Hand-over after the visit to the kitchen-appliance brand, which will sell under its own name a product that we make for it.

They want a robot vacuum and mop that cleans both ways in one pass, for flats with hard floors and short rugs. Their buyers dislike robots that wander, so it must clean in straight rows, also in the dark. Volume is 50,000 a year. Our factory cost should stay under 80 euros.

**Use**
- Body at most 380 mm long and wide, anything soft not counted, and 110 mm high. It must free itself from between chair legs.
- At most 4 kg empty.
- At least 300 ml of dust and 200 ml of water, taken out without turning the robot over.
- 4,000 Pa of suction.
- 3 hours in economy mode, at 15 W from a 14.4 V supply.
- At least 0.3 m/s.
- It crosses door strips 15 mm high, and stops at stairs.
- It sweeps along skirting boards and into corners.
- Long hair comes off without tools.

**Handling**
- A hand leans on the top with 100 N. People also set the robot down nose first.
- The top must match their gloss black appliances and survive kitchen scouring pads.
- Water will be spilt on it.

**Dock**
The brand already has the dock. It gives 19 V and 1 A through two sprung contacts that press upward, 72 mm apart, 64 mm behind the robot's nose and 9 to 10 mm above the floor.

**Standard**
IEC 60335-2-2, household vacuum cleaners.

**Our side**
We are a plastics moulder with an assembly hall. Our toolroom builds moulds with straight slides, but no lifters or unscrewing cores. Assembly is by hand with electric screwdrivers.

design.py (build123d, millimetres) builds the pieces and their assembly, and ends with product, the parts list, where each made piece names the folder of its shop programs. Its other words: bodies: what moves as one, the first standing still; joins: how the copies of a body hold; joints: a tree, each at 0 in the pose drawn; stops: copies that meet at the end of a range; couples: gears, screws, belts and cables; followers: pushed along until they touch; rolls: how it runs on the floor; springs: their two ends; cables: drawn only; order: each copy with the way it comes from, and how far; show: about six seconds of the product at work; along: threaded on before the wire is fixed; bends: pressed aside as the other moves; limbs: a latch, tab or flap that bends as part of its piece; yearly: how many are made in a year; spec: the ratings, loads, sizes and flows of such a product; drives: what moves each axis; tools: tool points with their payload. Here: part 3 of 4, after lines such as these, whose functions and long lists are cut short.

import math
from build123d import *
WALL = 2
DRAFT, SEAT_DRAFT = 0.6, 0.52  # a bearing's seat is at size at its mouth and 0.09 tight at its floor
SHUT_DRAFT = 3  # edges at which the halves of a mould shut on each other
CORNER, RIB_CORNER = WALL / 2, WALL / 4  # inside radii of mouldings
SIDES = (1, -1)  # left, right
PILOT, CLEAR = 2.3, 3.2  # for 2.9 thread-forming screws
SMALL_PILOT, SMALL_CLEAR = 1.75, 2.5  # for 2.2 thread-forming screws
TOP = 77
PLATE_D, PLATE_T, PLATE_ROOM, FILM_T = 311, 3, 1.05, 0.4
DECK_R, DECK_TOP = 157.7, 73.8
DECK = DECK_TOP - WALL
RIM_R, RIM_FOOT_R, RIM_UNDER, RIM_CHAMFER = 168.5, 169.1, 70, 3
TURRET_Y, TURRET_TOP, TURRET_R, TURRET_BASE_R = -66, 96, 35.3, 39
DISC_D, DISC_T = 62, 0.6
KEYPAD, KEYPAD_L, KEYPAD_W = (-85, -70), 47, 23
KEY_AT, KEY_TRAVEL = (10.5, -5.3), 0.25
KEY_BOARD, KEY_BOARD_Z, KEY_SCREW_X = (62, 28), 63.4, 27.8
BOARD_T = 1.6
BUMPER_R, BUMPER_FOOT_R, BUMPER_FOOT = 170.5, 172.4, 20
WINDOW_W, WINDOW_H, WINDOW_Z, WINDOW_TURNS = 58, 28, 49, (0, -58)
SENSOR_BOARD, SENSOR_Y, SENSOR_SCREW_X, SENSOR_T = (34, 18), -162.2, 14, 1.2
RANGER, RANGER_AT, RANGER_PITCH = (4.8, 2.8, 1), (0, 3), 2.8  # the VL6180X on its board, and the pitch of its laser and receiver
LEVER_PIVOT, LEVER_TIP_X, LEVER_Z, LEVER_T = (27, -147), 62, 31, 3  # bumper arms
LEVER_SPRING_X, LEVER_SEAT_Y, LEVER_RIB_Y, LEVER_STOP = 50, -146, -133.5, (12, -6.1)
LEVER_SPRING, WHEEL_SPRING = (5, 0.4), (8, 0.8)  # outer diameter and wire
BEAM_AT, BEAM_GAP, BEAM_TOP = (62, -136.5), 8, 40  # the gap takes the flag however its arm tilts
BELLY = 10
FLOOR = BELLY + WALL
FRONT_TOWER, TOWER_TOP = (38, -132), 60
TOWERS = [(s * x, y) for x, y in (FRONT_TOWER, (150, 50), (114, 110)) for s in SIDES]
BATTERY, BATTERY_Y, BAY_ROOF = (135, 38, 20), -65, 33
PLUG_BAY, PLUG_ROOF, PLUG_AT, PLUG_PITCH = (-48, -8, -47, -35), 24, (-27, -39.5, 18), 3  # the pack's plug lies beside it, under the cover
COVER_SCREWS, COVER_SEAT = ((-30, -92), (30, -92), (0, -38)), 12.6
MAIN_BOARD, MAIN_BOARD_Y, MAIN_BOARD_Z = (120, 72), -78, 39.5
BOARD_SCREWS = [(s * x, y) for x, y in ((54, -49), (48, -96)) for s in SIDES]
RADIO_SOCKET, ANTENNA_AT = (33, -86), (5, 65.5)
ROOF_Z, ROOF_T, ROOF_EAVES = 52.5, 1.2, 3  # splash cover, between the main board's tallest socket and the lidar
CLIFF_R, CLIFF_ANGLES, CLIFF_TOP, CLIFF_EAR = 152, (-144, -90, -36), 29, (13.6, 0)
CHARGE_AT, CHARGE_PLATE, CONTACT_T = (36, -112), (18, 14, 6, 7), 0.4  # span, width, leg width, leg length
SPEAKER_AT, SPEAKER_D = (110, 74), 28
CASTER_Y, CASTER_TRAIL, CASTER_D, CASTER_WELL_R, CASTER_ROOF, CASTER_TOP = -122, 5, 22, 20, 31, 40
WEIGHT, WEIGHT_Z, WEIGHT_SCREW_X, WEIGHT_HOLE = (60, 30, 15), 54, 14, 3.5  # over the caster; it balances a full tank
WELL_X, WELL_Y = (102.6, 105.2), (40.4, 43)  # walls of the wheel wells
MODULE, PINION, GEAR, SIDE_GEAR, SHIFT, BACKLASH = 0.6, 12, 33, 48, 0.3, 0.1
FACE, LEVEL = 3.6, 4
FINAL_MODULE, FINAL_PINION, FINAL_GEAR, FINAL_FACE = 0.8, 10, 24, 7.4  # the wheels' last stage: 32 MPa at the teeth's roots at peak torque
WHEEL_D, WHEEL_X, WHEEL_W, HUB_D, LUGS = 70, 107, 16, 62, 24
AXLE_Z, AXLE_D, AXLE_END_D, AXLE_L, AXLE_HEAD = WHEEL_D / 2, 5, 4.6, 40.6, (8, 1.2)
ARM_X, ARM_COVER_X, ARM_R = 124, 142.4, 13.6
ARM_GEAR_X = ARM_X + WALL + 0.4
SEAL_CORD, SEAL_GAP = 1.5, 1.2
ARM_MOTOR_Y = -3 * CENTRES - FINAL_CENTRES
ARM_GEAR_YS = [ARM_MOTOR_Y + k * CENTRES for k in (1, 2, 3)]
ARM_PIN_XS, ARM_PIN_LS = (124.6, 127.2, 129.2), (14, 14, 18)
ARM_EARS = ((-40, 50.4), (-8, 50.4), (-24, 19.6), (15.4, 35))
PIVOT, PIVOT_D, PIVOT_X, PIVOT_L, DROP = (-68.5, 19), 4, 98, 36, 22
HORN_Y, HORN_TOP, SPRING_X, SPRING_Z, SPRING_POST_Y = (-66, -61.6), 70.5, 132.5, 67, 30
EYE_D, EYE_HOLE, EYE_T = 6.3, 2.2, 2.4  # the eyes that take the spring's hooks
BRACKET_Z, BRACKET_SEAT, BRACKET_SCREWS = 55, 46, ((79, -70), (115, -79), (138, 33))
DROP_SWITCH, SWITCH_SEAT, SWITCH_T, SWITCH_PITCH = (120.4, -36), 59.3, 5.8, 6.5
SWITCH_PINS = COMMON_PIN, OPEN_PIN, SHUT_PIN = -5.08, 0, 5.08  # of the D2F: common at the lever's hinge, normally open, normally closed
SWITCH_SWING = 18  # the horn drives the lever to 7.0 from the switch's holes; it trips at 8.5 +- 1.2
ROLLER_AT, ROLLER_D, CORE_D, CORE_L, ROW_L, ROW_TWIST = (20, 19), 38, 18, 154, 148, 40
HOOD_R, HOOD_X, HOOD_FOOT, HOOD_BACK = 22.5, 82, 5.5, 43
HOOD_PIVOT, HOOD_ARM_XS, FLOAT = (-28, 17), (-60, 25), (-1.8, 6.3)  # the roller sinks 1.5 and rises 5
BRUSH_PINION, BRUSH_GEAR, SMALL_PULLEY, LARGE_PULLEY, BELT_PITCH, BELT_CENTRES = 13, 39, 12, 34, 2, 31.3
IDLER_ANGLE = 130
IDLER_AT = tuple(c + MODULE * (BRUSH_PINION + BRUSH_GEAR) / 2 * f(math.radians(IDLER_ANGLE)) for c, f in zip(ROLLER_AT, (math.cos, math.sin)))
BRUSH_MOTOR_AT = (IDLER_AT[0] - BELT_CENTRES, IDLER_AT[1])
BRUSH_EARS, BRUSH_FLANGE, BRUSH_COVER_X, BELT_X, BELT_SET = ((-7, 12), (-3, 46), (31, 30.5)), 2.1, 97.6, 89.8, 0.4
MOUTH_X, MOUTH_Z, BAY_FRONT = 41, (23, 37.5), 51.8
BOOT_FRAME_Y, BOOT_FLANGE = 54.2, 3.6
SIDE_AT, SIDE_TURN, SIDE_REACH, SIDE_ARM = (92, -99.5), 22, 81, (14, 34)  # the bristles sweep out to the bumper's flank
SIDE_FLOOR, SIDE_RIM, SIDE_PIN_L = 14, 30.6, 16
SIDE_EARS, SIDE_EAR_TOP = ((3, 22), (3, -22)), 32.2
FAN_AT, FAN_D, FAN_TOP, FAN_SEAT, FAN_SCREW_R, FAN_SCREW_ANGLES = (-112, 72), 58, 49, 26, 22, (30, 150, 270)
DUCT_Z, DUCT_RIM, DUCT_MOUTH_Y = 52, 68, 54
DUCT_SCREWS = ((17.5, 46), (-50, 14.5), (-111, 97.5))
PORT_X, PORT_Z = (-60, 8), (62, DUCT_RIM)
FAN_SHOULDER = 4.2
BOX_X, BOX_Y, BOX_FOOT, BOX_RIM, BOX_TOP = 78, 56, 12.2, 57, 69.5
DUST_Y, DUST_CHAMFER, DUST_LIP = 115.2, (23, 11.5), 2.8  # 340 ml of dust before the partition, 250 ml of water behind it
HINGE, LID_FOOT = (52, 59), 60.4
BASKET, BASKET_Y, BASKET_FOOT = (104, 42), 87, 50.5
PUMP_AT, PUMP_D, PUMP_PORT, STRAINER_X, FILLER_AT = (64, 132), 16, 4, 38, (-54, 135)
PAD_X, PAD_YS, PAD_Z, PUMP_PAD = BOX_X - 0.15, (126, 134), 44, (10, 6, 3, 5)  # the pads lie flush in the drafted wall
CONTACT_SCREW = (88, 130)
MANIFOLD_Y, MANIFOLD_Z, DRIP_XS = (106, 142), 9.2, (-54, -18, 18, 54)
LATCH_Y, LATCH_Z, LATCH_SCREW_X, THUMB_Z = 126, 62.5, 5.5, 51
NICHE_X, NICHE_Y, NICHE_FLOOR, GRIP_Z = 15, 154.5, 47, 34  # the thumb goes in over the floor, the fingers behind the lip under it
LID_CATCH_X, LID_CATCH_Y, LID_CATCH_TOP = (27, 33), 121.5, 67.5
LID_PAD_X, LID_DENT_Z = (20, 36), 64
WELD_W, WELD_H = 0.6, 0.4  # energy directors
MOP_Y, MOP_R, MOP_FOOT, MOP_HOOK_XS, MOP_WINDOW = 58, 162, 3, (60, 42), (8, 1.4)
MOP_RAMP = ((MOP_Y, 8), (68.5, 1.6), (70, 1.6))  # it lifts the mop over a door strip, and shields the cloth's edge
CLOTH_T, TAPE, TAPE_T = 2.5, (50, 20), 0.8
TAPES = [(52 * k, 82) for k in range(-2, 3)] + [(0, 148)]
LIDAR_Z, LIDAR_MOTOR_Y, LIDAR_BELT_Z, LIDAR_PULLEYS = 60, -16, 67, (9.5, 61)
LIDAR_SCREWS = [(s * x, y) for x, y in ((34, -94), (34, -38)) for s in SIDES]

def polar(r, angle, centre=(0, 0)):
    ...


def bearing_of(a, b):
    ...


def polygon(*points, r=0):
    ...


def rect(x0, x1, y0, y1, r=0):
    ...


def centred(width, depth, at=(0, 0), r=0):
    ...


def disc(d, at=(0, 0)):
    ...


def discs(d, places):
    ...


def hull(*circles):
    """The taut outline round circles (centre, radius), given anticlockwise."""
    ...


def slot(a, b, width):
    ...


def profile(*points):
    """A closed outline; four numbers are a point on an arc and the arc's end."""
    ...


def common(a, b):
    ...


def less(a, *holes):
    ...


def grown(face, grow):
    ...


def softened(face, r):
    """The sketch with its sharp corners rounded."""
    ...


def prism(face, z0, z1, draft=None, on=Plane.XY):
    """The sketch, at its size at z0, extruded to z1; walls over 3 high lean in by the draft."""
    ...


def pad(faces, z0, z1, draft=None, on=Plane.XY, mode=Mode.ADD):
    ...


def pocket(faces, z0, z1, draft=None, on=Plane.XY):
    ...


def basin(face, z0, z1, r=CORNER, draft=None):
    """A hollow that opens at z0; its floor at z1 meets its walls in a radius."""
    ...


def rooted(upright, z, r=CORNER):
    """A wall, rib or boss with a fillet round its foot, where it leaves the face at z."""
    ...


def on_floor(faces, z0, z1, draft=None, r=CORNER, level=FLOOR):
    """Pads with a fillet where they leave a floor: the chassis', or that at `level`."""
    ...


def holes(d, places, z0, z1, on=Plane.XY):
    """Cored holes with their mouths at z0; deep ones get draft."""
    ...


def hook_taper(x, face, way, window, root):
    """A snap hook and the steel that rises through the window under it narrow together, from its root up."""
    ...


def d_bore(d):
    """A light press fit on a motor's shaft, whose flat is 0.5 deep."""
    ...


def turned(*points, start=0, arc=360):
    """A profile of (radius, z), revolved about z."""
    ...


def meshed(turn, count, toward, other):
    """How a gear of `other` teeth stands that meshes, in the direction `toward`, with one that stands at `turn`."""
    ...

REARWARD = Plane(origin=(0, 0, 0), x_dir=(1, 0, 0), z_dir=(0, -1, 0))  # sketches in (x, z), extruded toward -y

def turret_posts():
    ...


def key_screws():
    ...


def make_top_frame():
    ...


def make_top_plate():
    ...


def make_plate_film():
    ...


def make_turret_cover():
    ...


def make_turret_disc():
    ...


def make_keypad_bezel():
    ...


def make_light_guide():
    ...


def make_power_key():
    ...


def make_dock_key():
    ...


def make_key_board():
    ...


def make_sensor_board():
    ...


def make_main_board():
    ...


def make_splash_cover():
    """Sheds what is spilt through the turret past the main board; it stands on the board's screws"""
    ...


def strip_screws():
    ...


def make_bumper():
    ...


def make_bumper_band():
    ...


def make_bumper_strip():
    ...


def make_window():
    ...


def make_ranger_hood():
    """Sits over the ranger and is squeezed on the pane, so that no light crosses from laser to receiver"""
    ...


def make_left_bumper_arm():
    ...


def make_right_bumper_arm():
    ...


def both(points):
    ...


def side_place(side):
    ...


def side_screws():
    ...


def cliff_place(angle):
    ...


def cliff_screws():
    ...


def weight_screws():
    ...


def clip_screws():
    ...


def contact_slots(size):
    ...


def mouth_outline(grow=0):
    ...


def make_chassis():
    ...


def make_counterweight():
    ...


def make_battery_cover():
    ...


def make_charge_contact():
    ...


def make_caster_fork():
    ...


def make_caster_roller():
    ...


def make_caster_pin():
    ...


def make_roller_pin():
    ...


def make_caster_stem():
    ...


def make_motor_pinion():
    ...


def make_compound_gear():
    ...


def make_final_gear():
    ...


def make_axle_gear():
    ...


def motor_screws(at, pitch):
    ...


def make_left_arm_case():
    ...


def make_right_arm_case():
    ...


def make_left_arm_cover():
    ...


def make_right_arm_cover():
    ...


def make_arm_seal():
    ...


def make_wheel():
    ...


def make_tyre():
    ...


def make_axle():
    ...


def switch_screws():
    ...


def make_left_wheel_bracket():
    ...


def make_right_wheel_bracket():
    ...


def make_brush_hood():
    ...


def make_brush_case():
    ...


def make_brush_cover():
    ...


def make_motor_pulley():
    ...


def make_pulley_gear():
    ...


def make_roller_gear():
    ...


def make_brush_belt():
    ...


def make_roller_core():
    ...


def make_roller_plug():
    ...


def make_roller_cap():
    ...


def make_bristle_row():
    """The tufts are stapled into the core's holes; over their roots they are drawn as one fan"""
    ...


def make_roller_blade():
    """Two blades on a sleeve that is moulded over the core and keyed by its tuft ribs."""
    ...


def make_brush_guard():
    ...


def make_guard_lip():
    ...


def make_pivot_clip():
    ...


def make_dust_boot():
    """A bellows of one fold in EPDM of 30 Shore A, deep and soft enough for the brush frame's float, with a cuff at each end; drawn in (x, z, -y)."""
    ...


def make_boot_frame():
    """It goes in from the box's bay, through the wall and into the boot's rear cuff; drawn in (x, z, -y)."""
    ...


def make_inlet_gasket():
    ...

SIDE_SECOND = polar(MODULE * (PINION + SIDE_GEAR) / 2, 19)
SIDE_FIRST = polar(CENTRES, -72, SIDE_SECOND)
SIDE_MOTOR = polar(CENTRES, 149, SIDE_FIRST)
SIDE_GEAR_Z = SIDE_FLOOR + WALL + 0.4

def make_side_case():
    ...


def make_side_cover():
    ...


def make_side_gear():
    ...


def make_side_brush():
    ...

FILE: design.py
def make_side_tuft():
    with BuildPart() as tuft:
        rows = ((SIDE_ARM[0], 3, 6.4, 1.8), (SIDE_ARM[1] + 0.5, 3, 6.4, 1.8), (SIDE_REACH, 9, 0.6, 1.1))  # radius, width, height over the floor, thickness
        loft([Plane.YZ.offset(r) * centred(width, thick, (0, z)) for r, width, z, thick in rows], ruled=True)
    return tuft.part


# ---------------------------------------------------------------- air

def duct_outline(grow=0):
    face = polygon((14, DUCT_MOUTH_Y), (-66, DUCT_MOUTH_Y), (-66, 47), (-82, 47), (-82, 76), (-100, 94), (-122, 94), (-131, 84), (-131, 60), (-122, 48), (-86, 18), (-8, 18), (14, 40), r=3)
    return grown(face, grow) if grow else face


def make_duct():
    with BuildPart() as duct:
        pad(duct_outline(), DUCT_RIM, DUCT_Z)
        pad(discs(9, DUCT_SCREWS), DUCT_RIM - WALL, DUCT_RIM)
        add(basin(duct_outline(-1.7), DUCT_RIM, DUCT_Z + 1.7), mode=Mode.SUBTRACT)
        pocket(rect(*PORT_X, DUCT_MOUTH_Y - 3, DUCT_MOUTH_Y + 1), DUCT_RIM, PORT_Z[0])
        holes(24, [FAN_AT], DUCT_Z + 1.7, DUCT_Z)
        holes(SMALL_CLEAR, DUCT_SCREWS, DUCT_RIM, DUCT_RIM - WALL)
    return duct.part


def make_duct_lid():
    with BuildPart() as lid:
        pad(duct_outline(), DUCT_RIM, BOX_TOP)
        pad([rect(-70, -20, 19.9, 21.1), rect(-129.1, -127.9, 64, 80), rect(10.9, 12.1, 42, 49), rect(-118, -104, 90.9, 92.1)], DUCT_RIM, DUCT_RIM - 1.5)  # pilot ribs
    return lid.part


def make_duct_gasket():
    with BuildPart() as gasket:
        pad(less(rect(PORT_X[0] - 3, PORT_X[1] + 3, PORT_Z[0] - 3, PORT_Z[1] + 3, 1), rect(*PORT_X, *PORT_Z, 1)), 0, 3)
    return gasket.part


def make_fan_gasket():
    with BuildPart() as gasket:
        pad(less(disc(36), disc(25)), 0, 4.5, 0)  # the duct squeezes it to 3
    return gasket.part


def make_exhaust_foam():
    with BuildPart() as foam:
        pad(centred(24.6, 36, r=1), 0, 10, 0)
    return foam.part


# ---------------------------------------------------------------- box and mop

def box_outline(grow=0):
    with BuildSketch() as sketch:
        add(common(rect(-BOX_X - grow, BOX_X + grow, BOX_Y - grow, 200), disc(2 * (RIM_R + grow))))
        fillet(sketch.vertices(), 3 + grow)
    return sketch.face()


def niche(grow=0):
    return rect(-NICHE_X - grow, NICHE_X + grow, NICHE_Y - grow, 200, 3 + grow)


def rim_outline(grow=0):
    return less(box_outline(grow), niche(-grow))


def weld_ridge(land, z):
    """An energy director, drawn as moulded: it melts into the piece above."""
    pad(land, z, z + WELD_H, 30)


def dust_outline(grow=0):
    x, front, (across, along) = BOX_X - WALL, BOX_Y + WALL, DUST_CHAMFER
    face = polygon((-x, front), (x, front), (x, DUST_Y - along), (x - across, DUST_Y), (across - x, DUST_Y), (-x, DUST_Y - along), r=4)
    return grown(face, grow) if grow else face


def pump_ports():
    return [(PUMP_AT[0], PUMP_AT[1] + s * PUMP_PORT) for s in (-1, 1)]


def pad_place(y):
    return Plane(origin=(PAD_X, y, PAD_Z), x_dir=(0, 0, 1), z_dir=(-1, 0, 0))


def box_inlet():
    return prism(mouth_outline(), -BOX_Y, -BOX_Y - 3, 0, REARWARD)


def pad_slots():
    """The recess of each pad, and the slots of its legs."""
    span, width, _, _ = PUMP_PAD
    return [prism(centred(span + 1.4, width + 0.2), -1, CONTACT_T, 0, pad_place(y)).fuse(*[prism(f, -1, 3.2, 0, pad_place(y)) for f in contact_slots(PUMP_PAD)]) for y in PAD_YS]


def wet_rooms():
    """The tank, and the pump's dry pocket in it."""
    (x, y), corner, back = PUMP_AT, BOX_X - WALL - DUST_CHAMFER[0] + 0.4, DUST_Y + 1.5
    partition = [(corner, back), (corner + 2 * DUST_CHAMFER[0], back - 2 * DUST_CHAMFER[1]), (100, 200)]
    behind = common(rim_outline(-WALL), polygon(*partition, *[(-a, b) for a, b in partition[::-1]]))
    cell = lambda grow: rect(x - 10 - grow, 100, y - 10 - grow, y + 10 + grow, 3 + grow)
    return [softened(room, 1.6) for room in (less(behind, cell(1.5)), common(behind, cell(0)))]


def make_box():
    floor, (x, y), rooms = BOX_FOOT + WALL, PUMP_AT, [dust_outline(), *wet_rooms()]
    with BuildPart() as box:
        pad(box_outline(), BOX_RIM, BOX_FOOT)
        add([basin(room, BOX_RIM, floor) for room in rooms], mode=Mode.SUBTRACT)
        add(basin(niche(), BOX_RIM, NICHE_FLOOR, draft=SHUT_DRAFT), mode=Mode.SUBTRACT)
        add(basin(softened(common(niche(0.4), disc(2 * (RIM_R - WALL))), 1.5), BOX_FOOT, NICHE_FLOOR - WALL), mode=Mode.SUBTRACT)  # finger grip
        pocket(niche(0.4), BOX_FOOT, GRIP_Z)
        margin = (1.5 - WELD_W) / 2
        weld_ridge(less(rim_outline(margin + WELD_W - WALL), *[grown(room, margin) for room in rooms]), BOX_RIM)
        on_floor(discs(3.3, pump_ports()), floor - 1, floor + 5, r=RIB_CORNER, level=floor)  # nipples
        holes(1.6, pump_ports(), BOX_FOOT, floor + 5)
        holes(4, [(STRAINER_X, y + PUMP_PORT)], floor, BOX_FOOT)
        holes(3, [(x + 9, y)], floor, BOX_FOOT)  # drains the pump's pocket
        add([box_inlet(), *pad_slots()], mode=Mode.SUBTRACT)
    return box.part


def latch_screws():
    return [(s * LATCH_SCREW_X, LATCH_Y) for s in SIDES]


def hinge_ear(side, x0, x1, back):
    y, z = HINGE
    ear = profile((back, z + 3), (y, z + 3), (y - 3, z, y, z - 3), (back, z - 3))
    return prism(ear, side * x0, side * x1, 0, Plane.YZ)


def make_box_top():
    top, (y, z) = BOX_RIM + WALL, HINGE
    with BuildPart() as plate:
        pad(rim_outline(), BOX_RIM, top)
        fascia = [common(less(box_outline(-0.05), disc(2 * (RIM_R - WALL))), rect(s * (NICHE_X + 0.05), s * 74, 100, 200)) for s in SIDES]
        add([rooted(prism(face, top - 1, BOX_TOP), top) & prism(rim_outline(-0.05), top - 1, BOX_TOP) for face in fascia])
        pad([rect(s * 73.5, s * 77, y, BOX_Y + 3.5) for s in SIDES], BOX_RIM, top)
        add([hinge_ear(s, 73.5, 77, BOX_Y - 0.6) for s in SIDES])
        pad(discs(5, latch_screws()), LATCH_Z, top - 1, -DRAFT)
        pad(discs(4.6, latch_screws()), BOX_RIM, BOX_RIM - 1.2)  # keeps the screws out of the tank
        pad(rect(*LID_CATCH_X, LID_CATCH_Y + 4, LID_CATCH_Y + 6), top - 1, LATCH_Z + 2.5)  # stop behind the lid's catch
        pad(disc(19.4, PUMP_AT), BOX_RIM, BOX_RIM - 3)  # holds the pump's end
        pad([rect(-40, 30, DUST_Y + 1.8, DUST_Y + 3)] + [rect(-BOX_X + 2.3, -BOX_X + 3.5, 114, 140)], BOX_RIM, BOX_RIM - 2)  # pilot ribs
        pocket([dust_outline(-DUST_LIP), disc(14, FILLER_AT)], top, BOX_RIM)
        pocket(disc(PUMP_D + 0.3, PUMP_AT), BOX_RIM - 3, BOX_RIM)
        holes(SMALL_PILOT, latch_screws(), LATCH_Z, LATCH_Z - 5.2)
        pocket(disc(1.97, HINGE), -80, 80, 0, Plane.YZ)
    return plate.part


def lid_port():
    return prism(rect(*PORT_X, *PORT_Z, 1), -BOX_Y + 1, -BOX_Y - 3, 0, REARWARD)


def lid_dent(grow=0):
    return rect(LID_PAD_X[0] - 1 - grow, LID_PAD_X[1] + 1 + grow, LID_CATCH_Y - 16 - grow, 140, 5 + grow)


def make_box_lid():
    with BuildPart() as lid:
        pad(dust_outline(WALL), LID_FOOT, BOX_TOP)
        add([hinge_ear(s, 69.5, 73.2, BOX_Y - 0.6) for s in SIDES])
        pad([rect(s * 69.5, s * 73.2, HINGE[0], BOX_Y + 1) for s in SIDES], LID_FOOT, HINGE[1] + 3)
        pad(rect(-48, -30, DUST_Y, DUST_Y + 7, 2), LID_FOOT, LID_FOOT + 1.6)  # finger tab
        pad(rect(*LID_CATCH_X, DUST_Y + 1, LID_CATCH_Y - 1), LID_FOOT, LATCH_Z)  # lug under the catch
        pocket(dust_outline(0.2), LID_FOOT, LID_DENT_Z - 1.5, DRAFT)
        add(basin(softened(less(dust_outline(0.2), lid_dent(1.6)), 1.2), LID_FOOT, PORT_Z[1], 0.8), mode=Mode.SUBTRACT)
        add(basin(lid_dent(), BOX_TOP, LID_DENT_Z, 0.8), mode=Mode.SUBTRACT)  # lets a fingertip at the catch
        ribs = [centred(1.5, 34, (s * x, BASKET_Y)) for s in SIDES for x in (49.6, 66)]  # these hold the filter and its frame down
        on_floor(ribs, PORT_Z[1] + 0.5, PORT_Z[0], r=RIB_CORNER, level=PORT_Z[1])
        add(lid_port(), mode=Mode.SUBTRACT)
        pocket(disc(2.2, HINGE), -80, 80, 0, Plane.YZ)
    return lid.part


def make_lid_gasket():
    with BuildPart() as gasket:
        pad(less(dust_outline(1.7), dust_outline(-1.7)), 0, 2)  # seals under the lid and under the filter frame
    return gasket.part


def basket(grow):
    return centred(BASKET[0] + 2 * grow, BASKET[1] + 2 * grow, (0, BASKET_Y), 3 + grow / 2)


def make_filter_frame():
    with BuildPart() as frame:
        pad(dust_outline(-0.2), LID_FOOT, PORT_Z[0])
        on_floor(basket(0), LID_FOOT, BASKET_FOOT, r=0.8, level=LID_FOOT)
        inset = DUST_LIP + 1
        ends = [centred(1.3, 26, (s * (BOX_X - WALL - inset), BASKET_Y - 4)) for s in SIDES]
        pad(ends + [centred(60, 1.3, (0, y)) for y in (BOX_Y + WALL + inset, DUST_Y - inset)], LID_FOOT, LID_FOOT - 3)  # pilots in the box's opening
        pocket(basket(-1.5), PORT_Z[0], BASKET_FOOT + 1.5)
        pocket([centred(30, BASKET[1] - 9, (k * 32.5, BASKET_Y), 2) for k in (-1, 0, 1)], BASKET_FOOT + 1.5, BASKET_FOOT)
    return frame.part


def make_filter_mesh():
    with BuildPart() as mesh:
        pad(basket(-1.8), 0, 0.5)
    return mesh.part


def make_filter_foam():
    with BuildPart() as foam:
        pad(basket(-1.8), 0, 2)
    return foam.part


def make_hepa_filter():
    with BuildPart() as cassette:
        pad(basket(-1.55), 0, 7.5, 0)  # its foam edge band is drawn squeezed
        pleats = [(x + k * 2, 7 if k else 1) for x in range(-48, 48, 4) for k in (0, 1)]
        pocket(polygon((-48, 8), *pleats, (48, 1), (48, 8)), -BASKET_Y - 17, -BASKET_Y + 17, 0, REARWARD)
    return cassette.part

def make_inlet_flap():
    """Glued along its top edge only, and drawn shut; suction swings it open."""
    with BuildPart() as flap:
        pad(rect(-MOUTH_X - 3, MOUTH_X + 3, MOUTH_Z[0] - 2, MOUTH_Z[1] + 7, 2), 0, 0.5)
    return flap.part


def make_fill_plug():
    top = BOX_RIM + WALL
    with BuildPart() as plug:
        add(turned((5.4, BOX_RIM - 2), (6.7, BOX_RIM - 2), (7.6, BOX_RIM - 0.6), (7.35, BOX_RIM), (7.35, top), (10, top), (10, top + 1.8), (0.4, top + 1.8), (0.4, top + 0.2), (5.3, top + 0.2)))
        pad(rect(0, 19, -4, 4, 2), top + 0.6, top + 1.8)  # pull tab
        holes(1.3, [(0, 0)], top + 1.8, top)  # vent
    return plug.part


def make_manifold():
    (y0, y1), (out, intake) = MANIFOLD_Y, pump_ports()
    channels = [(out, (DRIP_XS[0], out[1])), (intake, (STRAINER_X, intake[1]))]
    with BuildPart() as manifold:
        pad(rect(-68, 68, y0 + 1.5, y1 - 1.5, 2), MANIFOLD_Z, BOX_FOOT)
        pad([rect(x - 5.5, x + 5.5, y, y - way * 4) for x, y, way in mop_hooks()], MANIFOLD_Z, MANIFOLD_Z + 1)  # ledges for the mop's hooks
        pocket([*[slot(*ends, 2.6) for ends in channels], rect(-64, 64, y0 + 4, out[1] - 4, 1)], BOX_FOOT, MANIFOLD_Z + 1.5)
        weld_ridge([less(slot(*ends, 4.6 + 2 * WELD_W), slot(*ends, 4.6)) for ends in channels] + [centred(128, WELD_W, (0, y0 + 2.8))], BOX_FOOT)
        holes(1.2, [(x, out[1]) for x in DRIP_XS], MANIFOLD_Z + 1.5, MANIFOLD_Z)
    return manifold.part


def latch_underside():
    """The spring steps down behind its hooks, to a ledge with 16 mm of room for the thumb under the rim."""
    return [(LID_CATCH_Y + 1, LATCH_Z), (NICHE_Y + 1.8, LATCH_Z), (NICHE_Y + 2.4, THUMB_Z), (RIM_R + 1, THUMB_Z)]


def make_box_latch():
    top, ledge = LATCH_Z + WALL, THUMB_Z + WALL
    with BuildPart() as latch:
        side = polygon(*latch_underside(), (RIM_R + 1, ledge), (NICHE_Y + 4.3, ledge), (NICHE_Y + 3.7, top), (LID_CATCH_Y + 1, top))
        add(prism(side, -12, 12, 0, Plane.YZ) & prism(rect(-10.1, 10.1, 100, RIM_R + 0.9, 3), THUMB_Z, top))
        pad(rect(-10, LID_PAD_X[0] + 1, LID_CATCH_Y - 0.4, LID_CATCH_Y + 2), LATCH_Z, LID_CATCH_TOP)  # spring arm of the lid's catch
        pad(rect(*LID_PAD_X, LID_CATCH_Y - 0.4, LID_CATCH_Y + 2), LATCH_Z, BOX_TOP - 0.2)  # its finger pad
        nose = polygon((LID_CATCH_Y + 1, LATCH_Z), (LID_CATCH_Y - 1.8, LATCH_Z), (LID_CATCH_Y - 1.8, LATCH_Z + 0.6), (LID_CATCH_Y + 1, LID_CATCH_TOP))
        add(prism(nose, 0, 40, 0, Plane.YZ) & prism(rect(LID_CATCH_X[0], LID_CATCH_X[1] - 0.5, 100, 140), LATCH_Z, LID_CATCH_TOP))
        hook = polygon((149, top - 1), (149, top), (150.3, RIM_UNDER - 0.7), (154, DECK - 0.4), (155, DECK - 0.4), (155.45, RIM_UNDER), (155.55, top - 1))
        add([prism(hook, s * 4, s * 9, 0, Plane.YZ) & prism(rect(s * 5, s * 7.5, 140, 160), top - 1, DECK) for s in SIDES])
        pad([rect(-8, 8, y, y + 1) for y in (162, 164.5, 167)], ledge, ledge + 0.6)  # thumb grip
        holes(SMALL_CLEAR, latch_screws(), top, LATCH_Z)
    return latch.part


def mop_outline(grow=0, front=MOP_Y):
    with BuildSketch() as sketch:
        add(common(rect(-200, 200, front - grow, 200), disc(2 * (MOP_R + grow))))
        fillet(sketch.vertices(), 8 + grow)
    return sketch.face()


def mop_hooks():
    return [(s * x, y, way) for s in SIDES for x, y, way in zip(MOP_HOOK_XS, MANIFOLD_Y, (-1, 1))]


def mop_windows():
    return [rect(x - MOP_WINDOW[0] / 2, x + MOP_WINDOW[0] / 2, y + way * 0.15, y - way * MOP_WINDOW[1]) for x, y, way in mop_hooks()]


def under_mop():
    """All that lies below the plate's ramp and its flat underside."""
    (front, high), _, (edge, _) = MOP_RAMP
    return prism(polygon((-200, high), *MOP_RAMP, (edge, MOP_FOOT), (300, MOP_FOOT), (300, -50), (-200, -50)), -250, 250, 0, Plane.YZ)


def tape_seats():
    return [centred(TAPE[0] + 0.4, TAPE[1] + 0.4, at) for at in TAPES]


def make_mop_plate():
    foot, floor, catch = MOP_FOOT, MOP_FOOT + WALL, MANIFOLD_Z + 1
    (front, high), (back, low), _ = MOP_RAMP
    with BuildPart() as plate:
        pad(mop_outline(), low, MANIFOLD_Z - 0.4)
        tray = polygon((front, high + 2.2), (back - (floor - low - 2.2) * (back - front) / (high - low), floor), (200, floor), (200, high + 2.2))
        add(prism(tray, -200, 200, 0, Plane.YZ) & basin(mop_outline(-1.7), MANIFOLD_Z, floor, 0.8), mode=Mode.SUBTRACT)
        ribs = [prism(rect(x - 0.65, x + 0.65, MOP_Y + 2, math.sqrt(MOP_R ** 2 - x ** 2) - 1.2), foot + 1, MANIFOLD_Z) for s in SIDES for x in (s * 26, s * 50, s * 100)]
        add([rooted(rib, floor, 0.6) & prism(disc(2 * MOP_R - 1), foot, TOP, 0) for rib in ribs])
        (y0, y1), tall = MANIFOLD_Y, BOX_FOOT - 0.7
        on_floor([centred(44, 1.6, (0, y)) for y in (y0 + 0.4, y1 - 0.4)] + [centred(1.6, 14, (s * 69.1, 131)) for s in SIDES], foot + 1, tall, r=0.6, level=floor)  # pilots round the manifold
        add(under_mop(), mode=Mode.SUBTRACT)
        pocket(tape_seats(), foot, foot + TAPE_T)  # the tapes lie flush, so that the whole plate bears on the cloth
        pocket([rect(x + s * MOP_WINDOW[0] / 2, x + s * 5.5, y - way * MOP_WINDOW[1], y + way * 11) for x, y, way in mop_hooks() for s in SIDES], floor, foot)  # each hook stands on a spring tongue
        pocket(mop_windows() + discs(5, [(x, pump_ports()[0][1]) for x in DRIP_XS]), floor, foot)
        for x, y, way in mop_hooks():
            hook = [(0.15, floor), (1.35, floor), (1.15, catch + 1.8), (0.3, catch + 1.8), (-0.6, catch + 0.7), (-0.6, catch + 0.45), (0.05, catch)]
            add(prism(polygon(*[(y + way * a, z) for a, z in hook]), x - 6, x + 6, 0, Plane.YZ) & hook_taper(x, y, way, MOP_WINDOW, floor))
    return plate.part


def make_mop_cloth():
    with BuildPart() as cloth:
        pad(mop_outline(2, MOP_RAMP[2][0] + 2.3), 0, CLOTH_T)  # the loose ends of its pile, 1.5 long, wipe the floor with about 3 N and are left off
    return cloth.part


def make_hook_tape():
    with BuildPart() as tape:
        pad(centred(*TAPE), 0, TAPE_T)
    return tape.part


def make_lidar_pulley():
    r = LIDAR_PULLEYS[0] / 2
    with BuildPart() as pulley:
        add(turned((0, -3), (2.6, -3), (2.6, -1.9), (r + 0.7, -1.9), (r + 0.7, -1.1), (r, -0.78), (r - 0.75, 0, r, 0.78), (r + 0.7, 1.1), (r + 0.7, 1.9), (0, 1.9)))
        pocket(d_bore(2), -3, 1.9, 0)
    return pulley.part


# ---------------------------------------------------------------- bought parts

def make_screw(d, length, head, height, point):
    """Pan head with a cross recess; the head bears on z = 0."""
    r = d / 2
    with BuildPart() as screw:
        add(turned((0, -length), (r * (0.2 if point > r else 0.75), -length), (r, point - length), (r, 0), (head / 2, 0), (head / 2, height * 0.45), (head * 0.32, height), (0, height)))
        pocket([centred(head * 0.5, head * 0.12), centred(head * 0.12, head * 0.5)], height, height * 0.4, 0)
    return screw.part


def tapping(d, length):
    return make_screw(d, length, 1.9 * d, 0.83 * d, 0.8 * d)


def machine_screw(d, length):
    return make_screw(d, length, *{2: (4, 1.6), 2.5: (5, 2.1), 3: (5.6, 2.4)}[d], 0.12 * d)


def make_sunk_screw():
    """ISO 7050, 2.2 x 6.5; the face of its head lies on z = 0."""
    with BuildPart() as screw:
        add(turned((0, -6.5), (0.2, -6.5), (1.1, -4.8), (1.1, -1), (1.9, -0.2), (1.9, 0), (0, 0)))
        pocket([centred(1.9, 0.5), centred(0.5, 1.9)], 0, -0.9, 0)
    return screw.part


def make_shoulder_screw():
    """Its shoulder seats on the fan, and so sets the grommet's squeeze."""
    with BuildPart() as screw:
        add(make_screw(3, FAN_SHOULDER + 4.5, 7.6, 2, 0.4))
        pad(disc(4), 0, -FAN_SHOULDER, 0)
    return screw.part


def make_pin(d, length):
    r, c = d / 2, d / 10
    with BuildPart() as pin:
        add(turned((0, 0), (r - c, 0), (r, c), (r, length - c), (r - c, length), (0, length)))
    return pin.part


def make_ring(outer, inner, length):
    """Washers, bushes, bearing rings and hoses."""
    with BuildPart() as ring:
        extrude(less(disc(outer), disc(inner)), length, dir=(0, 0, 1))
    return ring.part


def make_spring(outer, wire, length):
    return make_ring(outer, outer - 2 * wire, length)


def make_inner_ring(bore, outer, width):
    return make_ring(bore + 0.32 * (outer - bore), bore, width)


def make_outer_ring(bore, outer, width):
    with BuildPart() as ring:
        race = outer - 0.32 * (outer - bore)
        pad(less(disc(outer), disc(race)), 0, width, 0)
        pad(less(disc(race), disc(bore + 0.32 * (outer - bore) + 0.1)), 0.3, width - 0.3, 0)  # shields
    return ring.part


def make_clip():
    """DIN 6799, for a 3.2 groove."""
    with BuildPart() as clip:
        pad(less(disc(7.2), disc(3.2), polygon((0, -1.35), (4, -2), (4, 2), (0, 1.35))), 0, 0.6)
    return clip.part


def make_grommet():
    with BuildPart() as grommet:
        add(turned((2, -3), (4.5, -3), (4.5, -1.5), (3, -1.5), (3, 0), (4.5, 0), (4.5, 1.5), (2, 1.5)))
    return grommet.part


def make_motor(d, length, shaft, boss, boss_h, pitch, thread, encoder=0):
    """A brushed can motor; its face lies on z = 0 and its screws along y."""
    with BuildPart() as motor:
        add(turned((0, -3), (shaft / 2 + 0.02, -3), (shaft / 2 + 0.02, boss_h), (boss / 2, boss_h), (boss / 2, 0), (d / 2 - 0.8, 0), (d / 2, -0.8), (d / 2, 2.5 - length),
                   (d / 2 - 0.5, 2.5 - length), (d / 2 - 0.5, -length), (4, -length), (4, -length - 1.5), (0, -length - 1.5)))
        pad([centred(0.4, 2.4, (s * d / 3, 0)) for s in SIDES], -length, -length - 2.5)
        if encoder:
            pad(disc(d - 1), -length - 1.5, -length - 2.7)
            pad(disc(13), -length - 2.7, -length - encoder, 0)
        pocket(discs(thread, motor_screws((0, 0), pitch)), 0, -3.5, 0)
    return motor.part


def make_shaft(d, length, flat_from):
    with BuildPart() as shaft:
        add(turned((0, -2.9), (d / 2, -2.9), (d / 2, length - 0.2), (d / 2 - 0.2, length), (0, length)))
        pocket(rect(d / 2 - 0.5, d, -d, d), flat_from, length, 0)
    return shaft.part


def make_fan():
    """Sealed blower, about its axis; the outlet looks to +y."""
    foot, r = FAN_SEAT + 4, FAN_D / 2
    bosses = [polar(FAN_SCREW_R, a) for a in FAN_SCREW_ANGLES]
    with BuildPart() as fan:
        pad([disc(FAN_D), rect(9, r - 1, 0, 36)], foot, FAN_TOP, 0)
        pad(disc(28), foot, FLOOR + 3, 0)
        pad(discs(8, bosses), foot, FAN_SEAT + 1.5, 0)
        pocket([disc(FAN_D - 3), rect(10.5, r - 2.5, 0, 36)], foot + 3.5, FAN_TOP - 1.5, 0)
        pocket(disc(23), FAN_TOP, FAN_TOP - 2, 0)
        pocket(disc(3.04), foot + 4, FLOOR + 6, 0)
        pocket(discs(3, bosses), FAN_SEAT + 1.5, foot + 3, 0)
    return fan.part


def make_impeller():
    foot = FAN_SEAT + 8.5
    with BuildPart() as impeller:
        pad(disc(3), FLOOR + 6.1, foot + 4, 0)
        pad(disc(46), foot, foot + 1.2)
        vane = profile(polar(10, 0), polar(16, -22) + polar(23, -48), polar(23, -45), polar(16.6, -19) + polar(10.8, 2))
        pad([Rot(0, 0, a) * vane for a in range(0, 360, 40)], foot + 1, FAN_TOP - 4, 0)
        pad(less(disc(46), disc(22)), FAN_TOP - 4, FAN_TOP - 2.8)
    return impeller.part


def make_lidar_base():
    centre, motor, top = (0, TURRET_Y), (0, LIDAR_MOTOR_Y), LIDAR_Z + WALL
    with BuildPart() as base:
        pad([hull((centre, 35), (motor, 14)), *[hull((at, 4.5), (centre, 14)) for at in LIDAR_SCREWS]], LIDAR_Z, top)
        pad(disc(58, centre), LIDAR_Z, LIDAR_Z - 6, 0)  # electronics and fixed coil
        pad(disc(32, centre), top, top + 8, 0)  # bearing post
        holes(CLEAR, LIDAR_SCREWS, LIDAR_Z, top)
        holes(6.1, [motor], LIDAR_Z, top)
        holes(2.2, motor_screws(motor, 17), LIDAR_Z, top)
    return base.part


def make_lidar_head():
    r, z, top = LIDAR_PULLEYS[1] / 2, LIDAR_BELT_Z, LIDAR_Z + WALL
    with BuildPart() as head:
        add(turned((16.05, top + 0.1), (20, top + 0.1), (20, z - 2), (r + 0.8, z - 2), (r + 0.8, z - 1.1), (r, z - 0.78), (r - 0.75, z, r, z + 0.78), (r + 0.8, z + 1.1), (r + 0.8, z + 3),
                   (30.6, z + 5), (30.2, 90.5), (28.6, 92), (0, 92), (0, top + 8.1), (16.05, top + 8.1)))
        pocket([disc(6, (-12, 83.7)), disc(8, (10, 83.7))], 32, 23, 0, REARWARD)  # laser and lens
    return head.part


def make_lidar_belt():
    path = hull(((0, TURRET_Y), LIDAR_PULLEYS[1] / 2), ((0, LIDAR_MOTOR_Y), LIDAR_PULLEYS[0] / 2)).outer_wire()
    with BuildPart() as belt:
        sweep(Plane(path @ 0, z_dir=path % 0) * disc(1.5), path)
    return belt.part


def make_battery():
    length, width, height = BATTERY
    with BuildPart() as pack:
        pad(centred(width, height, (0, height / 2), 9), -length / 2, length / 2, 0, Plane.YZ)
        pocket(polygon((-3, height), (0, height - 0.9), (3, height)), -length / 2, length / 2, 0, Plane.YZ)
    return pack.part


def make_battery_plug():
    with BuildPart() as plug:
        pad(rect(0, 11, -2.2, 2.2, 0.5), -4.8, 4.8, 0)
        pad(centred(6, 2.5, (-3, 0)), -4.2, 4.2, 0)  # nose
    return plug.part


def make_battery_socket():
    with BuildPart() as socket:
        pad(rect(-11, 0, -2.6, 2.6, 0.5), -5.2, 5.2, 0)
        pocket(centred(6, 2.5, (-3, 0)), -4.2, 4.2, 0)
    return socket.part


def make_cliff_sensor():
    with BuildPart() as sensor:
        pad(centred(20, 8, r=1), CLIFF_TOP, CLIFF_TOP - 8)
        pad([centred(22.6, 10.6, r=1.5), slot((0, 0), CLIFF_EAR, 5)], CLIFF_TOP, CLIFF_TOP + 1.5)
        holes(SMALL_CLEAR, [CLIFF_EAR], CLIFF_TOP, CLIFF_TOP + 1.5)
        pad(centred(8, 4), CLIFF_TOP + 1.5, CLIFF_TOP + 5, 0)  # socket
        pocket(discs(5, [(-5, 0), (5, 0)]), CLIFF_TOP - 8, CLIFF_TOP - 5)
    return sensor.part


def make_beam_sensor():
    with BuildPart() as sensor:
        pad(centred(5.7, 8.7), FLOOR + 8, BEAM_TOP, 0)
        pocket(rect(-4, 4, -5, 2), *[LEVER_Z + (LEVER_T + s * BEAM_GAP) / 2 for s in SIDES], 0)
    return sensor.part


def make_speaker():
    with BuildPart() as speaker:
        add(turned((0, 1.2), (6, 1.6), (12, 0.6), (12, 0), (SPEAKER_D / 2, 0), (SPEAKER_D / 2, 1.2), (11, 3.2), (6.75, 3.2), (6.75, 5), (0, 5)))
    return speaker.part


def make_switch_case():
    with BuildPart() as case:
        pad(rect(-6.4, 6.4, -1.5, 5), -SWITCH_T / 2, SWITCH_T / 2, 0)
        pad([rect(x - 0.25, x + 0.25, -5, -1.5) for x in SWITCH_PINS], -0.6, 0.6)
        pocket(discs(2.1, [(s * SWITCH_PITCH / 2, 0) for s in SIDES]), -SWITCH_T / 2, SWITCH_T / 2, 0)
        pocket(disc(1.3, (-5.4, 5.3)), -1.7, 1.7, 0)
    return case.part


def make_switch_lever():
    roller = less(disc(3.2, (11.5, 0)), disc(2.6, (11.5, 0)), rect(0, 20, -5, -0.15))
    with BuildPart() as lever:
        pad([Pos(-5.4, 5.3) * Rot(0, 0, SWITCH_SWING) * face for face in (disc(1.2), rect(0, 10.15, -0.15, 0.15), roller)], -1.6, 1.6, 0)
    return lever.part


def make_key_switch():
    with BuildPart() as body:
        pad(centred(6, 6), 0, 3.5, 0)
        pad([centred(9, 0.7, (0, s * 2.25)) for s in SIDES], 0, 0.3)
        pocket(disc(3.6), 3.5, 2.5 - KEY_TRAVEL)
    return body.part


def make_key_button():
    with BuildPart() as button:
        pad(disc(3.5), 2.5, 5)
    return button.part


def make_pump():
    with BuildPart() as pump:
        pad(disc(PUMP_D), BOX_RIM, BOX_RIM - 18, 0)  # motor
        pad(centred(PUMP_D, PUMP_D, r=4), BOX_RIM - 18, BOX_FOOT + 13, 0)  # head
        pad(discs(3.2, [(0, -PUMP_PORT), (0, PUMP_PORT)]), BOX_FOOT + 13, BOX_FOOT + 8, 0)
        pocket(discs(1.6, [(0, -PUMP_PORT), (0, PUMP_PORT)]), BOX_FOOT + 8, BOX_FOOT + 17, 0)
        pocket(slot((0, -PUMP_PORT), (0, PUMP_PORT), 5), BOX_FOOT + 17, BOX_FOOT + 21, 0)
    return pump.part


def make_strainer():
    with BuildPart() as strainer:
        add(turned((1.2, -WALL), (1.9, -WALL), (1.9, 0), (5, 0), (5, 4), (0, 4), (0, 3), (4, 3), (4, 0.8), (1.2, 0.8)))
        pocket([Rot(0, 0, a) * rect(3, 6, -0.4, 0.4) for a in range(0, 360, 45)], 0.8, 3)
    return strainer.part


def make_antenna():
    with BuildPart() as foil:
        pad(centred(40, 10, r=1), 0, -0.3)
        pad(centred(4, 3, (-17, 0)), -0.3, -1.6)  # solder joint of its lead
    return foil.part


def make_contact_pin():
    with BuildPart() as pin:
        add(turned((0, 0), (*polar(1, -45, (0, 1)), 1, 1), (1, BOX_X + 7.6 - PAD_X), (0, BOX_X + 7.6 - PAD_X)))
    return pin.part


def make_sealant():
    """It fills a slot in the box's wall round the leg of a pump contact."""
    span, _, leg, _ = PUMP_PAD
    with BuildPart() as sealant:
        pad(less(contact_slots(PUMP_PAD)[0], rect(span / 2 - CONTACT_T, span / 2, -leg / 2, leg / 2)), 2 * CONTACT_T, WALL, 0)
    return sealant.part


def make_spring_contacts():
    with BuildPart() as block:
        pad(rect(BOX_X + 1.2, BOX_X + 7, PAD_YS[0] - 3.6, PAD_YS[1] + 3.6), PAD_Z - 4, PAD_Z + 4, 0)
        pad(less(centred(7, 7, CONTACT_SCREW, 1), disc(SMALL_CLEAR, CONTACT_SCREW)), PAD_Z - 4, PAD_Z - 2)
        pocket(discs(1.96, [(y, PAD_Z + 1) for y in PAD_YS]), BOX_X + 1.2, BOX_X + 7, 0, Plane.YZ)
    return block.part


# ---------------------------------------------------------------- places

def across(side, x, y, z):
    """A place whose z axis points outward along x."""
    return Plane(origin=(side * x, y, z), x_dir=(0, 1, 0), z_dir=(side, 0, 0)).location


def inward(side, x, y, z):
    return across(side, x, y, z) * FLIP


def from_below(points, z):
    return [Pos(x, y, z) * FLIP for x, y in points]


def from_above(points, z):
    return [Pos(x, y, z) for x, y in points]


def point(place, *at):
    return [round(c, 2) for c in (place * Pos(*at)).position]


FLIP = Rot(180, 0, 0)
SIDEWAYS = Plane.YZ.location
TURRET = Pos(0, TURRET_Y, 0)
WINDOWS = [Rot(0, 0, turn) for turn in WINDOW_TURNS]
SENSOR_PLACE = Pos(0, SENSOR_Y, WINDOW_Z) * Rot(90, 0, 0)
KEY_SWITCHES = [(KEYPAD[0] + s * KEY_AT[0], KEYPAD[1] + KEY_AT[1]) for s in SIDES]
CASTER = Pos(0, CASTER_Y, 0)
ROLLER = across(1, 0, *ROLLER_AT)
ANTENNA = Pos(WELL_X[0] + (ANTENNA_AT[1] - BELLY - 1) * math.tan(math.radians(DRAFT)), *ANTENNA_AT) * Rot(0, DRAFT, 0) * SIDEWAYS
SWITCHES = [Pos(s * DROP_SWITCH[0], DROP_SWITCH[1], SWITCH_SEAT + SWITCH_T / 2) * (FLIP if s > 0 else Rot(0, 0, 180)) for s in SIDES]
SIDE_BRUSH_TURN = bearing_of((0, 0), SIDE_AT) + 90  # both arms lie along the rim, under the body
SIDE_TURNS = [SIDE_BRUSH_TURN - 180 - SIDE_TURN, 180 - SIDE_BRUSH_TURN + SIDE_TURN]
AXLE_TURN = meshed(0, FINAL_PINION, 0, FINAL_GEAR)
IDLER_TURN = meshed(0, BRUSH_GEAR, IDLER_ANGLE, BRUSH_PINION)
SPRING_YS = (HORN_Y[1] + EYE_HOLE, SPRING_POST_Y - EYE_HOLE)  # where the hooks bear in their eyes
SPRING_L = SPRING_YS[1] - SPRING_YS[0]
LEVER_SPRING_L = LEVER_RIB_Y - LEVER_SEAT_Y
MOTOR_370 = (24.4, 30.8, 2, 6.4, 1.7, 17, 2.5)  # can, length, shaft, boss, boss height, screw pitch, thread
MOTOR_385 = (27.7, 37.8, 2.3, 10, 2, 16, 2.5)
MOTOR_500 = (32, 19.5, 2, 6.4, 1.5, 17, 2.5)
MOTOR_300 = (24.4, 12.3, 2, 6, 1.2, 17, 2)


def side_train(k):
    """Places of the second and first compound gear and of the pinion in side gearbox k."""
    second = meshed(SIDE_TURNS[k], SIDE_GEAR, bearing_of((0, 0), SIDE_SECOND), PINION)
    first = meshed(second, GEAR, bearing_of(SIDE_SECOND, SIDE_FIRST), PINION)
    pinion = meshed(first, GEAR, bearing_of(SIDE_FIRST, SIDE_MOTOR), PINION)
    box, top = side_place(SIDES[k]), SIDE_GEAR_Z + FACE + LEVEL
    return [box * Pos(*SIDE_SECOND, top) * Rot(0, 0, second) * FLIP, box * Pos(*SIDE_FIRST, top + LEVEL) * Rot(0, 0, first) * FLIP, box * Pos(*SIDE_MOTOR, top + 0.4) * Rot(0, 0, pinion)]


def side_output(k):
    return side_place(SIDES[k]) * Rot(0, 0, SIDE_TURNS[k])


def side_motor(side):
    return side_place(side) * Pos(*SIDE_MOTOR, SIDE_RIM + WALL) * Rot(0, 180, 0)


if __name__ == "__main__":
    screw, small_screw, motor_screw = tapping(2.9, 9.5), tapping(2.2, 6.5), machine_screw(2.5, 5)
    compound, pinion, gear_pin, side_pin = make_compound_gear(), make_motor_pinion(), make_pin(2, ARM_PIN_LS[0]), make_pin(2, SIDE_PIN_L)
    window, sensor_board, bristles, tuft = make_window(), make_sensor_board(), make_bristle_row(), make_side_tuft()
    twin = lambda part, places: [place * part for place in places]
    on_arms = lambda x, y, z: [across(s, x, y, z) for s in SIDES]
    side_boxes = [side_place(s) for s in SIDES]
    assembly = Compound(children=[
        Pos() * make_chassis(),  # Chassis-1
        Pos() * make_top_frame(),  # Top frame-1
        *twin(screw, from_below(TOWERS, TOWER_TOP - WALL)),  # Body screw
        Pos(0, 0, DECK_TOP) * make_plate_film(),  # Plate film-1
        Pos(0, 0, DECK_TOP + FILM_T) * make_top_plate(),  # Top plate-1
        TURRET * make_turret_cover(),  # Turret cover-1
        TURRET * Pos(0, 0, TURRET_TOP - 0.2 - DISC_T) * make_turret_disc(),  # Turret disc-1
        *twin(small_screw, from_below(turret_posts(), DECK)),  # Turret screw
        Pos(*KEYPAD) * make_keypad_bezel(),  # Keypad bezel-1
        Pos(*KEYPAD) * make_light_guide(),  # Light guide-1
        Pos(*KEYPAD) * make_power_key(),  # Power key-1
        Pos(*KEYPAD) * make_dock_key(),  # Dock key-1
        Pos(*KEYPAD, KEY_BOARD_Z) * make_key_board(),  # Key board-1
        *twin(make_key_switch(), from_above(KEY_SWITCHES, KEY_BOARD_Z + BOARD_T)),  # Key switch
        *twin(make_key_button(), from_above(KEY_SWITCHES, KEY_BOARD_Z + BOARD_T)),  # Key switch button
        *twin(small_screw, from_below(key_screws(), KEY_BOARD_Z)),  # Key board screw
        ANTENNA * make_antenna(),  # Antenna-1
        Pos() * make_lidar_base(),  # Lidar base-1
        TURRET * make_lidar_head(),  # Lidar head-1
        Pos(0, LIDAR_MOTOR_Y, LIDAR_Z) * make_motor(*MOTOR_300),  # Lidar motor-1
        Pos(0, LIDAR_MOTOR_Y, LIDAR_Z) * make_shaft(2, 9, 4),  # Lidar motor shaft-1
        *twin(machine_screw(2, 4), from_above(motor_screws((0, LIDAR_MOTOR_Y), 17), LIDAR_Z + WALL)),  # Lidar motor screw
        Pos(0, LIDAR_MOTOR_Y, LIDAR_BELT_Z) * make_lidar_pulley(),  # Lidar pulley-1
        Pos(0, 0, LIDAR_BELT_Z) * make_lidar_belt(),  # Lidar belt-1
        *twin(screw, from_below(LIDAR_SCREWS, LIDAR_Z)),  # Lidar screw
        Pos() * make_bumper(),  # Bumper-1
        Pos() * make_bumper_band(),  # Bumper band-1
        Pos() * make_bumper_strip(),  # Bumper strip-1
        *twin(make_sunk_screw(), from_below(strip_screws(), BUMPER_FOOT - WALL)),  # Strip screw
        *twin(window, WINDOWS),  # Window
        *twin(sensor_board, [w * SENSOR_PLACE for w in WINDOWS]),  # Sensor board
        *twin(make_ranger_hood(), [w * SENSOR_PLACE * Pos(*RANGER_AT, SENSOR_T) for w in WINDOWS]),  # Ranger hood
        *twin(tapping(2.2, 5), [w * SENSOR_PLACE * Pos(s * SENSOR_SCREW_X, 0, 0) * FLIP for w in WINDOWS for s in SIDES]),  # Sensor screw
        Pos() * make_left_bumper_arm(),  # Left bumper arm-1
        Pos() * make_right_bumper_arm(),  # Right bumper arm-1
        *twin(make_ring(7, 3.2, 0.5), from_above(both([LEVER_PIVOT]), LEVER_Z + LEVER_T + 0.2)),  # Arm washer
        *twin(screw, from_above(both([LEVER_PIVOT]), LEVER_Z + LEVER_T + 0.7)),  # Arm screw
        *twin(make_spring(*LEVER_SPRING, LEVER_SPRING_L), [Pos(s * LEVER_SPRING_X, LEVER_SEAT_Y, LEVER_Z + LEVER_T / 2) * Rot(-90, 0, 0) for s in SIDES]),  # Bumper spring
        *twin(make_beam_sensor(), from_above(both([BEAM_AT]), 0)),  # Beam sensor
        *twin(make_cliff_sensor(), [cliff_place(a) for a in CLIFF_ANGLES]),  # Cliff sensor
        *twin(small_screw, from_above(cliff_screws(), CLIFF_TOP + 1.5)),  # Cliff screw
        *twin(make_charge_contact(), from_above(both([CHARGE_AT]), BELLY - CONTACT_T)),  # Charge contact
        Pos(*SPEAKER_AT, FLOOR + 1) * make_speaker(),  # Speaker-1
        Pos(0, BATTERY_Y, FLOOR + 0.8) * make_battery(),  # Battery-1
        Pos(*PLUG_AT) * make_battery_plug(),  # Battery plug-1
        Pos(*PLUG_AT) * make_battery_socket(),  # Battery socket-1
        Pos() * make_battery_cover(),  # Battery cover-1
        *twin(screw, from_below(COVER_SCREWS, COVER_SEAT)),  # Cover screw
        Pos(0, MAIN_BOARD_Y, MAIN_BOARD_Z) * make_main_board(),  # Main board-1
        Pos() * make_splash_cover(),  # Splash cover-1
        *twin(tapping(2.2, 8), from_above(BOARD_SCREWS, MAIN_BOARD_Z + BOARD_T + ROOF_T)),  # Board screw
        Pos(0, FRONT_TOWER[1], WEIGHT_Z) * make_counterweight(),  # Counterweight-1
        *twin(tapping(2.9, 25), from_above(weight_screws(), WEIGHT_Z + WEIGHT[2])),  # Weight screw
        CASTER * make_caster_fork(),  # Caster fork-1
        CASTER * Pos(0, 0, CASTER_ROOF - 6) * make_caster_stem(),  # Caster stem-1
        CASTER * Pos(0, 0, CASTER_TOP + 0.32) * make_clip(),  # Caster clip-1
        across(1, 0, CASTER_Y + CASTER_TRAIL, CASTER_D / 2) * make_caster_roller(),  # Caster roller-1
        inward(1, 11, CASTER_Y + CASTER_TRAIL, CASTER_D / 2) * make_caster_pin(),  # Caster pin-1
        SIDEWAYS * make_left_arm_case(),  # Left arm case-1
        SIDEWAYS * make_right_arm_case(),  # Right arm case-1
        SIDEWAYS * make_left_arm_cover(),  # Left arm cover-1
        SIDEWAYS * make_right_arm_cover(),  # Right arm cover-1
        *twin(make_arm_seal(), [Pos(s * (ARM_COVER_X - SEAL_GAP / 2), 0, 0) * SIDEWAYS for s in SIDES]),  # Arm seal
        *twin(small_screw, [across(s, ARM_COVER_X + WALL, *ear) for s in SIDES for ear in ARM_EARS]),  # Arm cover screw
        *twin(make_motor(*MOTOR_370, encoder=5.5), on_arms(ARM_X, ARM_MOTOR_Y, AXLE_Z)),  # Wheel motor
        *twin(make_shaft(2, 7, 2.2), on_arms(ARM_X, ARM_MOTOR_Y, AXLE_Z)),  # Wheel motor shaft
        *twin(motor_screw, [across(s, ARM_X + WALL, *at) for s in SIDES for at in motor_screws((ARM_MOTOR_Y, AXLE_Z), 17)]),  # Wheel motor screw
        *twin(pinion, on_arms(ARM_GEAR_X - 0.2, ARM_MOTOR_Y, AXLE_Z) + [side_train(k)[2] for k in (0, 1)]),  # Motor pinion
        *twin(compound, [across(s, ARM_GEAR_X + k * LEVEL, y, AXLE_Z) for s in SIDES for k, y in enumerate(ARM_GEAR_YS[:2])] + [side_train(k)[n] for k in (0, 1) for n in (1, 0)]),  # Compound gear
        *twin(gear_pin, [across(s, x, y, AXLE_Z) for s in SIDES for x, y in zip(ARM_PIN_XS[:2], ARM_GEAR_YS)]),  # Gear pin

        *twin(make_final_gear(), on_arms(ARM_GEAR_X + 2 * LEVEL, ARM_GEAR_YS[2], AXLE_Z)),  # Final gear
        *twin(make_pin(2, ARM_PIN_LS[2]), on_arms(ARM_PIN_XS[2], ARM_GEAR_YS[2], AXLE_Z)),  # Final pin
        *twin(make_axle_gear(), [place * Rot(0, 0, AXLE_TURN) for place in on_arms(ARM_GEAR_X + 3 * LEVEL, 0, AXLE_Z)]),  # Axle gear
        *twin(make_inner_ring(5, 11, 5), on_arms(ARM_X - 8, 0, AXLE_Z)),  # Axle bearing inner
        *twin(make_outer_ring(5, 11, 5), on_arms(ARM_X - 8, 0, AXLE_Z)),  # Axle bearing outer
        *twin(make_axle(), on_arms(WHEEL_X + AXLE_HEAD[1], 0, AXLE_Z)),  # Axle
        *twin(make_wheel(), on_arms(WHEEL_X, 0, AXLE_Z)),  # Wheel
        *twin(make_tyre(), on_arms(WHEEL_X, 0, AXLE_Z)),  # Tyre
        *twin(make_pin(PIVOT_D, PIVOT_L), on_arms(PIVOT_X, *PIVOT)),  # Pivot pin
        Pos() * make_left_wheel_bracket(),  # Left wheel bracket-1
        Pos() * make_right_wheel_bracket(),  # Right wheel bracket-1
        *twin(screw, from_below(both(BRACKET_SCREWS), BRACKET_SEAT - WALL)),  # Bracket screw
        *twin(make_spring(*WHEEL_SPRING, SPRING_L), [Pos(s * SPRING_X, SPRING_YS[0], SPRING_Z) * Rot(-90, 0, 0) for s in SIDES]),  # Wheel spring
        *twin(make_switch_case(), SWITCHES),  # Drop switch
        *twin(make_switch_lever(), SWITCHES),  # Drop switch lever
        *twin(tapping(2, 10), from_above(both(switch_screws()), SWITCH_SEAT + SWITCH_T)),  # Switch screw
        Pos() * make_brush_hood(),  # Brush hood-1
        SIDEWAYS * make_brush_case(),  # Brush case-1
        SIDEWAYS * make_brush_cover(),  # Brush cover-1
        *twin(small_screw, [across(1, BRUSH_COVER_X + 1.8, *ear) for ear in BRUSH_EARS]),  # Brush cover screw
        *twin(small_screw, [inward(1, HOOD_X - BRUSH_FLANGE - 0.1 + (ear[1] - HOOD_FOOT) * math.tan(math.radians(DRAFT)), *ear) for ear in BRUSH_EARS[:2]]),  # Brush case screw
        across(1, HOOD_X, *BRUSH_MOTOR_AT) * make_motor(*MOTOR_385),  # Brush motor-1
        across(1, HOOD_X, *BRUSH_MOTOR_AT) * make_shaft(2.3, 12, 6.6),  # Brush motor shaft-1
        *twin(motor_screw, [across(1, HOOD_X + WALL, *at) for at in motor_screws(BRUSH_MOTOR_AT, 16)]),  # Brush motor screw
        across(1, 0, *BRUSH_MOTOR_AT) * make_motor_pulley(),  # Motor pulley-1
        across(1, 0, *IDLER_AT) * Rot(0, 0, IDLER_TURN) * make_pulley_gear(),  # Pulley gear-1
        across(1, HOOD_X + 0.1, *IDLER_AT) * make_pin(3, 16),  # Idler pin-1
        SIDEWAYS * make_brush_belt(),  # Brush belt-1
        ROLLER * make_roller_gear(),  # Roller gear-1
        ROLLER * Pos(0, 0, HOOD_X - 4) * make_inner_ring(12, 21, 5),  # Roller bearing inner-1
        ROLLER * Pos(0, 0, HOOD_X - 4) * make_outer_ring(12, 21, 5),  # Roller bearing outer-1
        ROLLER * make_roller_core(),  # Roller core-1
        *twin(bristles, [ROLLER * Rot(0, 0, a) for a in (0, 180)]),  # Bristle row
        ROLLER * make_roller_blade(),  # Roller blade-1
        ROLLER * make_roller_plug(),  # Roller plug-1
        ROLLER * Pos(0, 0, 7 - CORE_L / 2) * FLIP * make_roller_pin(),  # Roller pin-1
        ROLLER * Pos(0, 0, -HOOD_X - 0.4) * make_ring(6, 3.04, 4),  # Roller bush-1
        ROLLER * make_roller_cap(),  # Roller cap-1
        Pos() * make_brush_guard(),  # Brush guard-1
        Pos() * make_guard_lip(),  # Guard lip-1
        *twin(make_pin(3, 16), [across(1, x - 8, *HOOD_PIVOT) for x in HOOD_ARM_XS]),  # Hood pin
        *twin(make_pivot_clip(), [Pos(x, HOOD_PIVOT[0], HOOD_PIVOT[1] + 1.5) for x in HOOD_ARM_XS]),  # Pivot clip
        *twin(screw, from_above(clip_screws(), HOOD_PIVOT[1] + 1.5 + WALL)),  # Clip screw
        REARWARD.location * make_dust_boot(),  # Dust boot-1
        REARWARD.location * make_boot_frame(),  # Boot frame-1
        Pos(0, BOOT_FRAME_Y + 3, 0) * REARWARD.location * make_inlet_gasket(),  # Inlet gasket-1
        *twin(make_side_case(), side_boxes),  # Side case
        *twin(make_side_cover(), side_boxes),  # Side cover
        *twin(screw, from_above(side_screws(), SIDE_EAR_TOP)),  # Side case screw
        *twin(side_pin, [box * Pos(*at, SIDE_FLOOR) for box in side_boxes for at in (SIDE_FIRST, SIDE_SECOND)]),  # Side pin
        *twin(make_motor(*MOTOR_500), [side_motor(s) for s in SIDES]),  # Side motor
        *twin(make_shaft(2, 8, 4.2), [side_train(k)[2] * Pos(0, 0, LEVEL + 4.2) * FLIP for k in (0, 1)]),  # Side motor shaft
        *twin(motor_screw, [box * Pos(*at, SIDE_RIM) * FLIP for box in side_boxes for at in motor_screws(SIDE_MOTOR, 17)]),  # Side motor screw
        *twin(make_side_gear(), [side_output(k) for k in (0, 1)]),  # Side gear
        *twin(make_side_brush(), [side_output(k) for k in (0, 1)]),  # Side brush
        *twin(tuft, [side_output(k) * Rot(0, 0, a) for k in (0, 1) for a in (0, 180)]),  # Side tuft
        *twin(small_screw, from_below(both([SIDE_AT]), 4)),  # Side brush screw
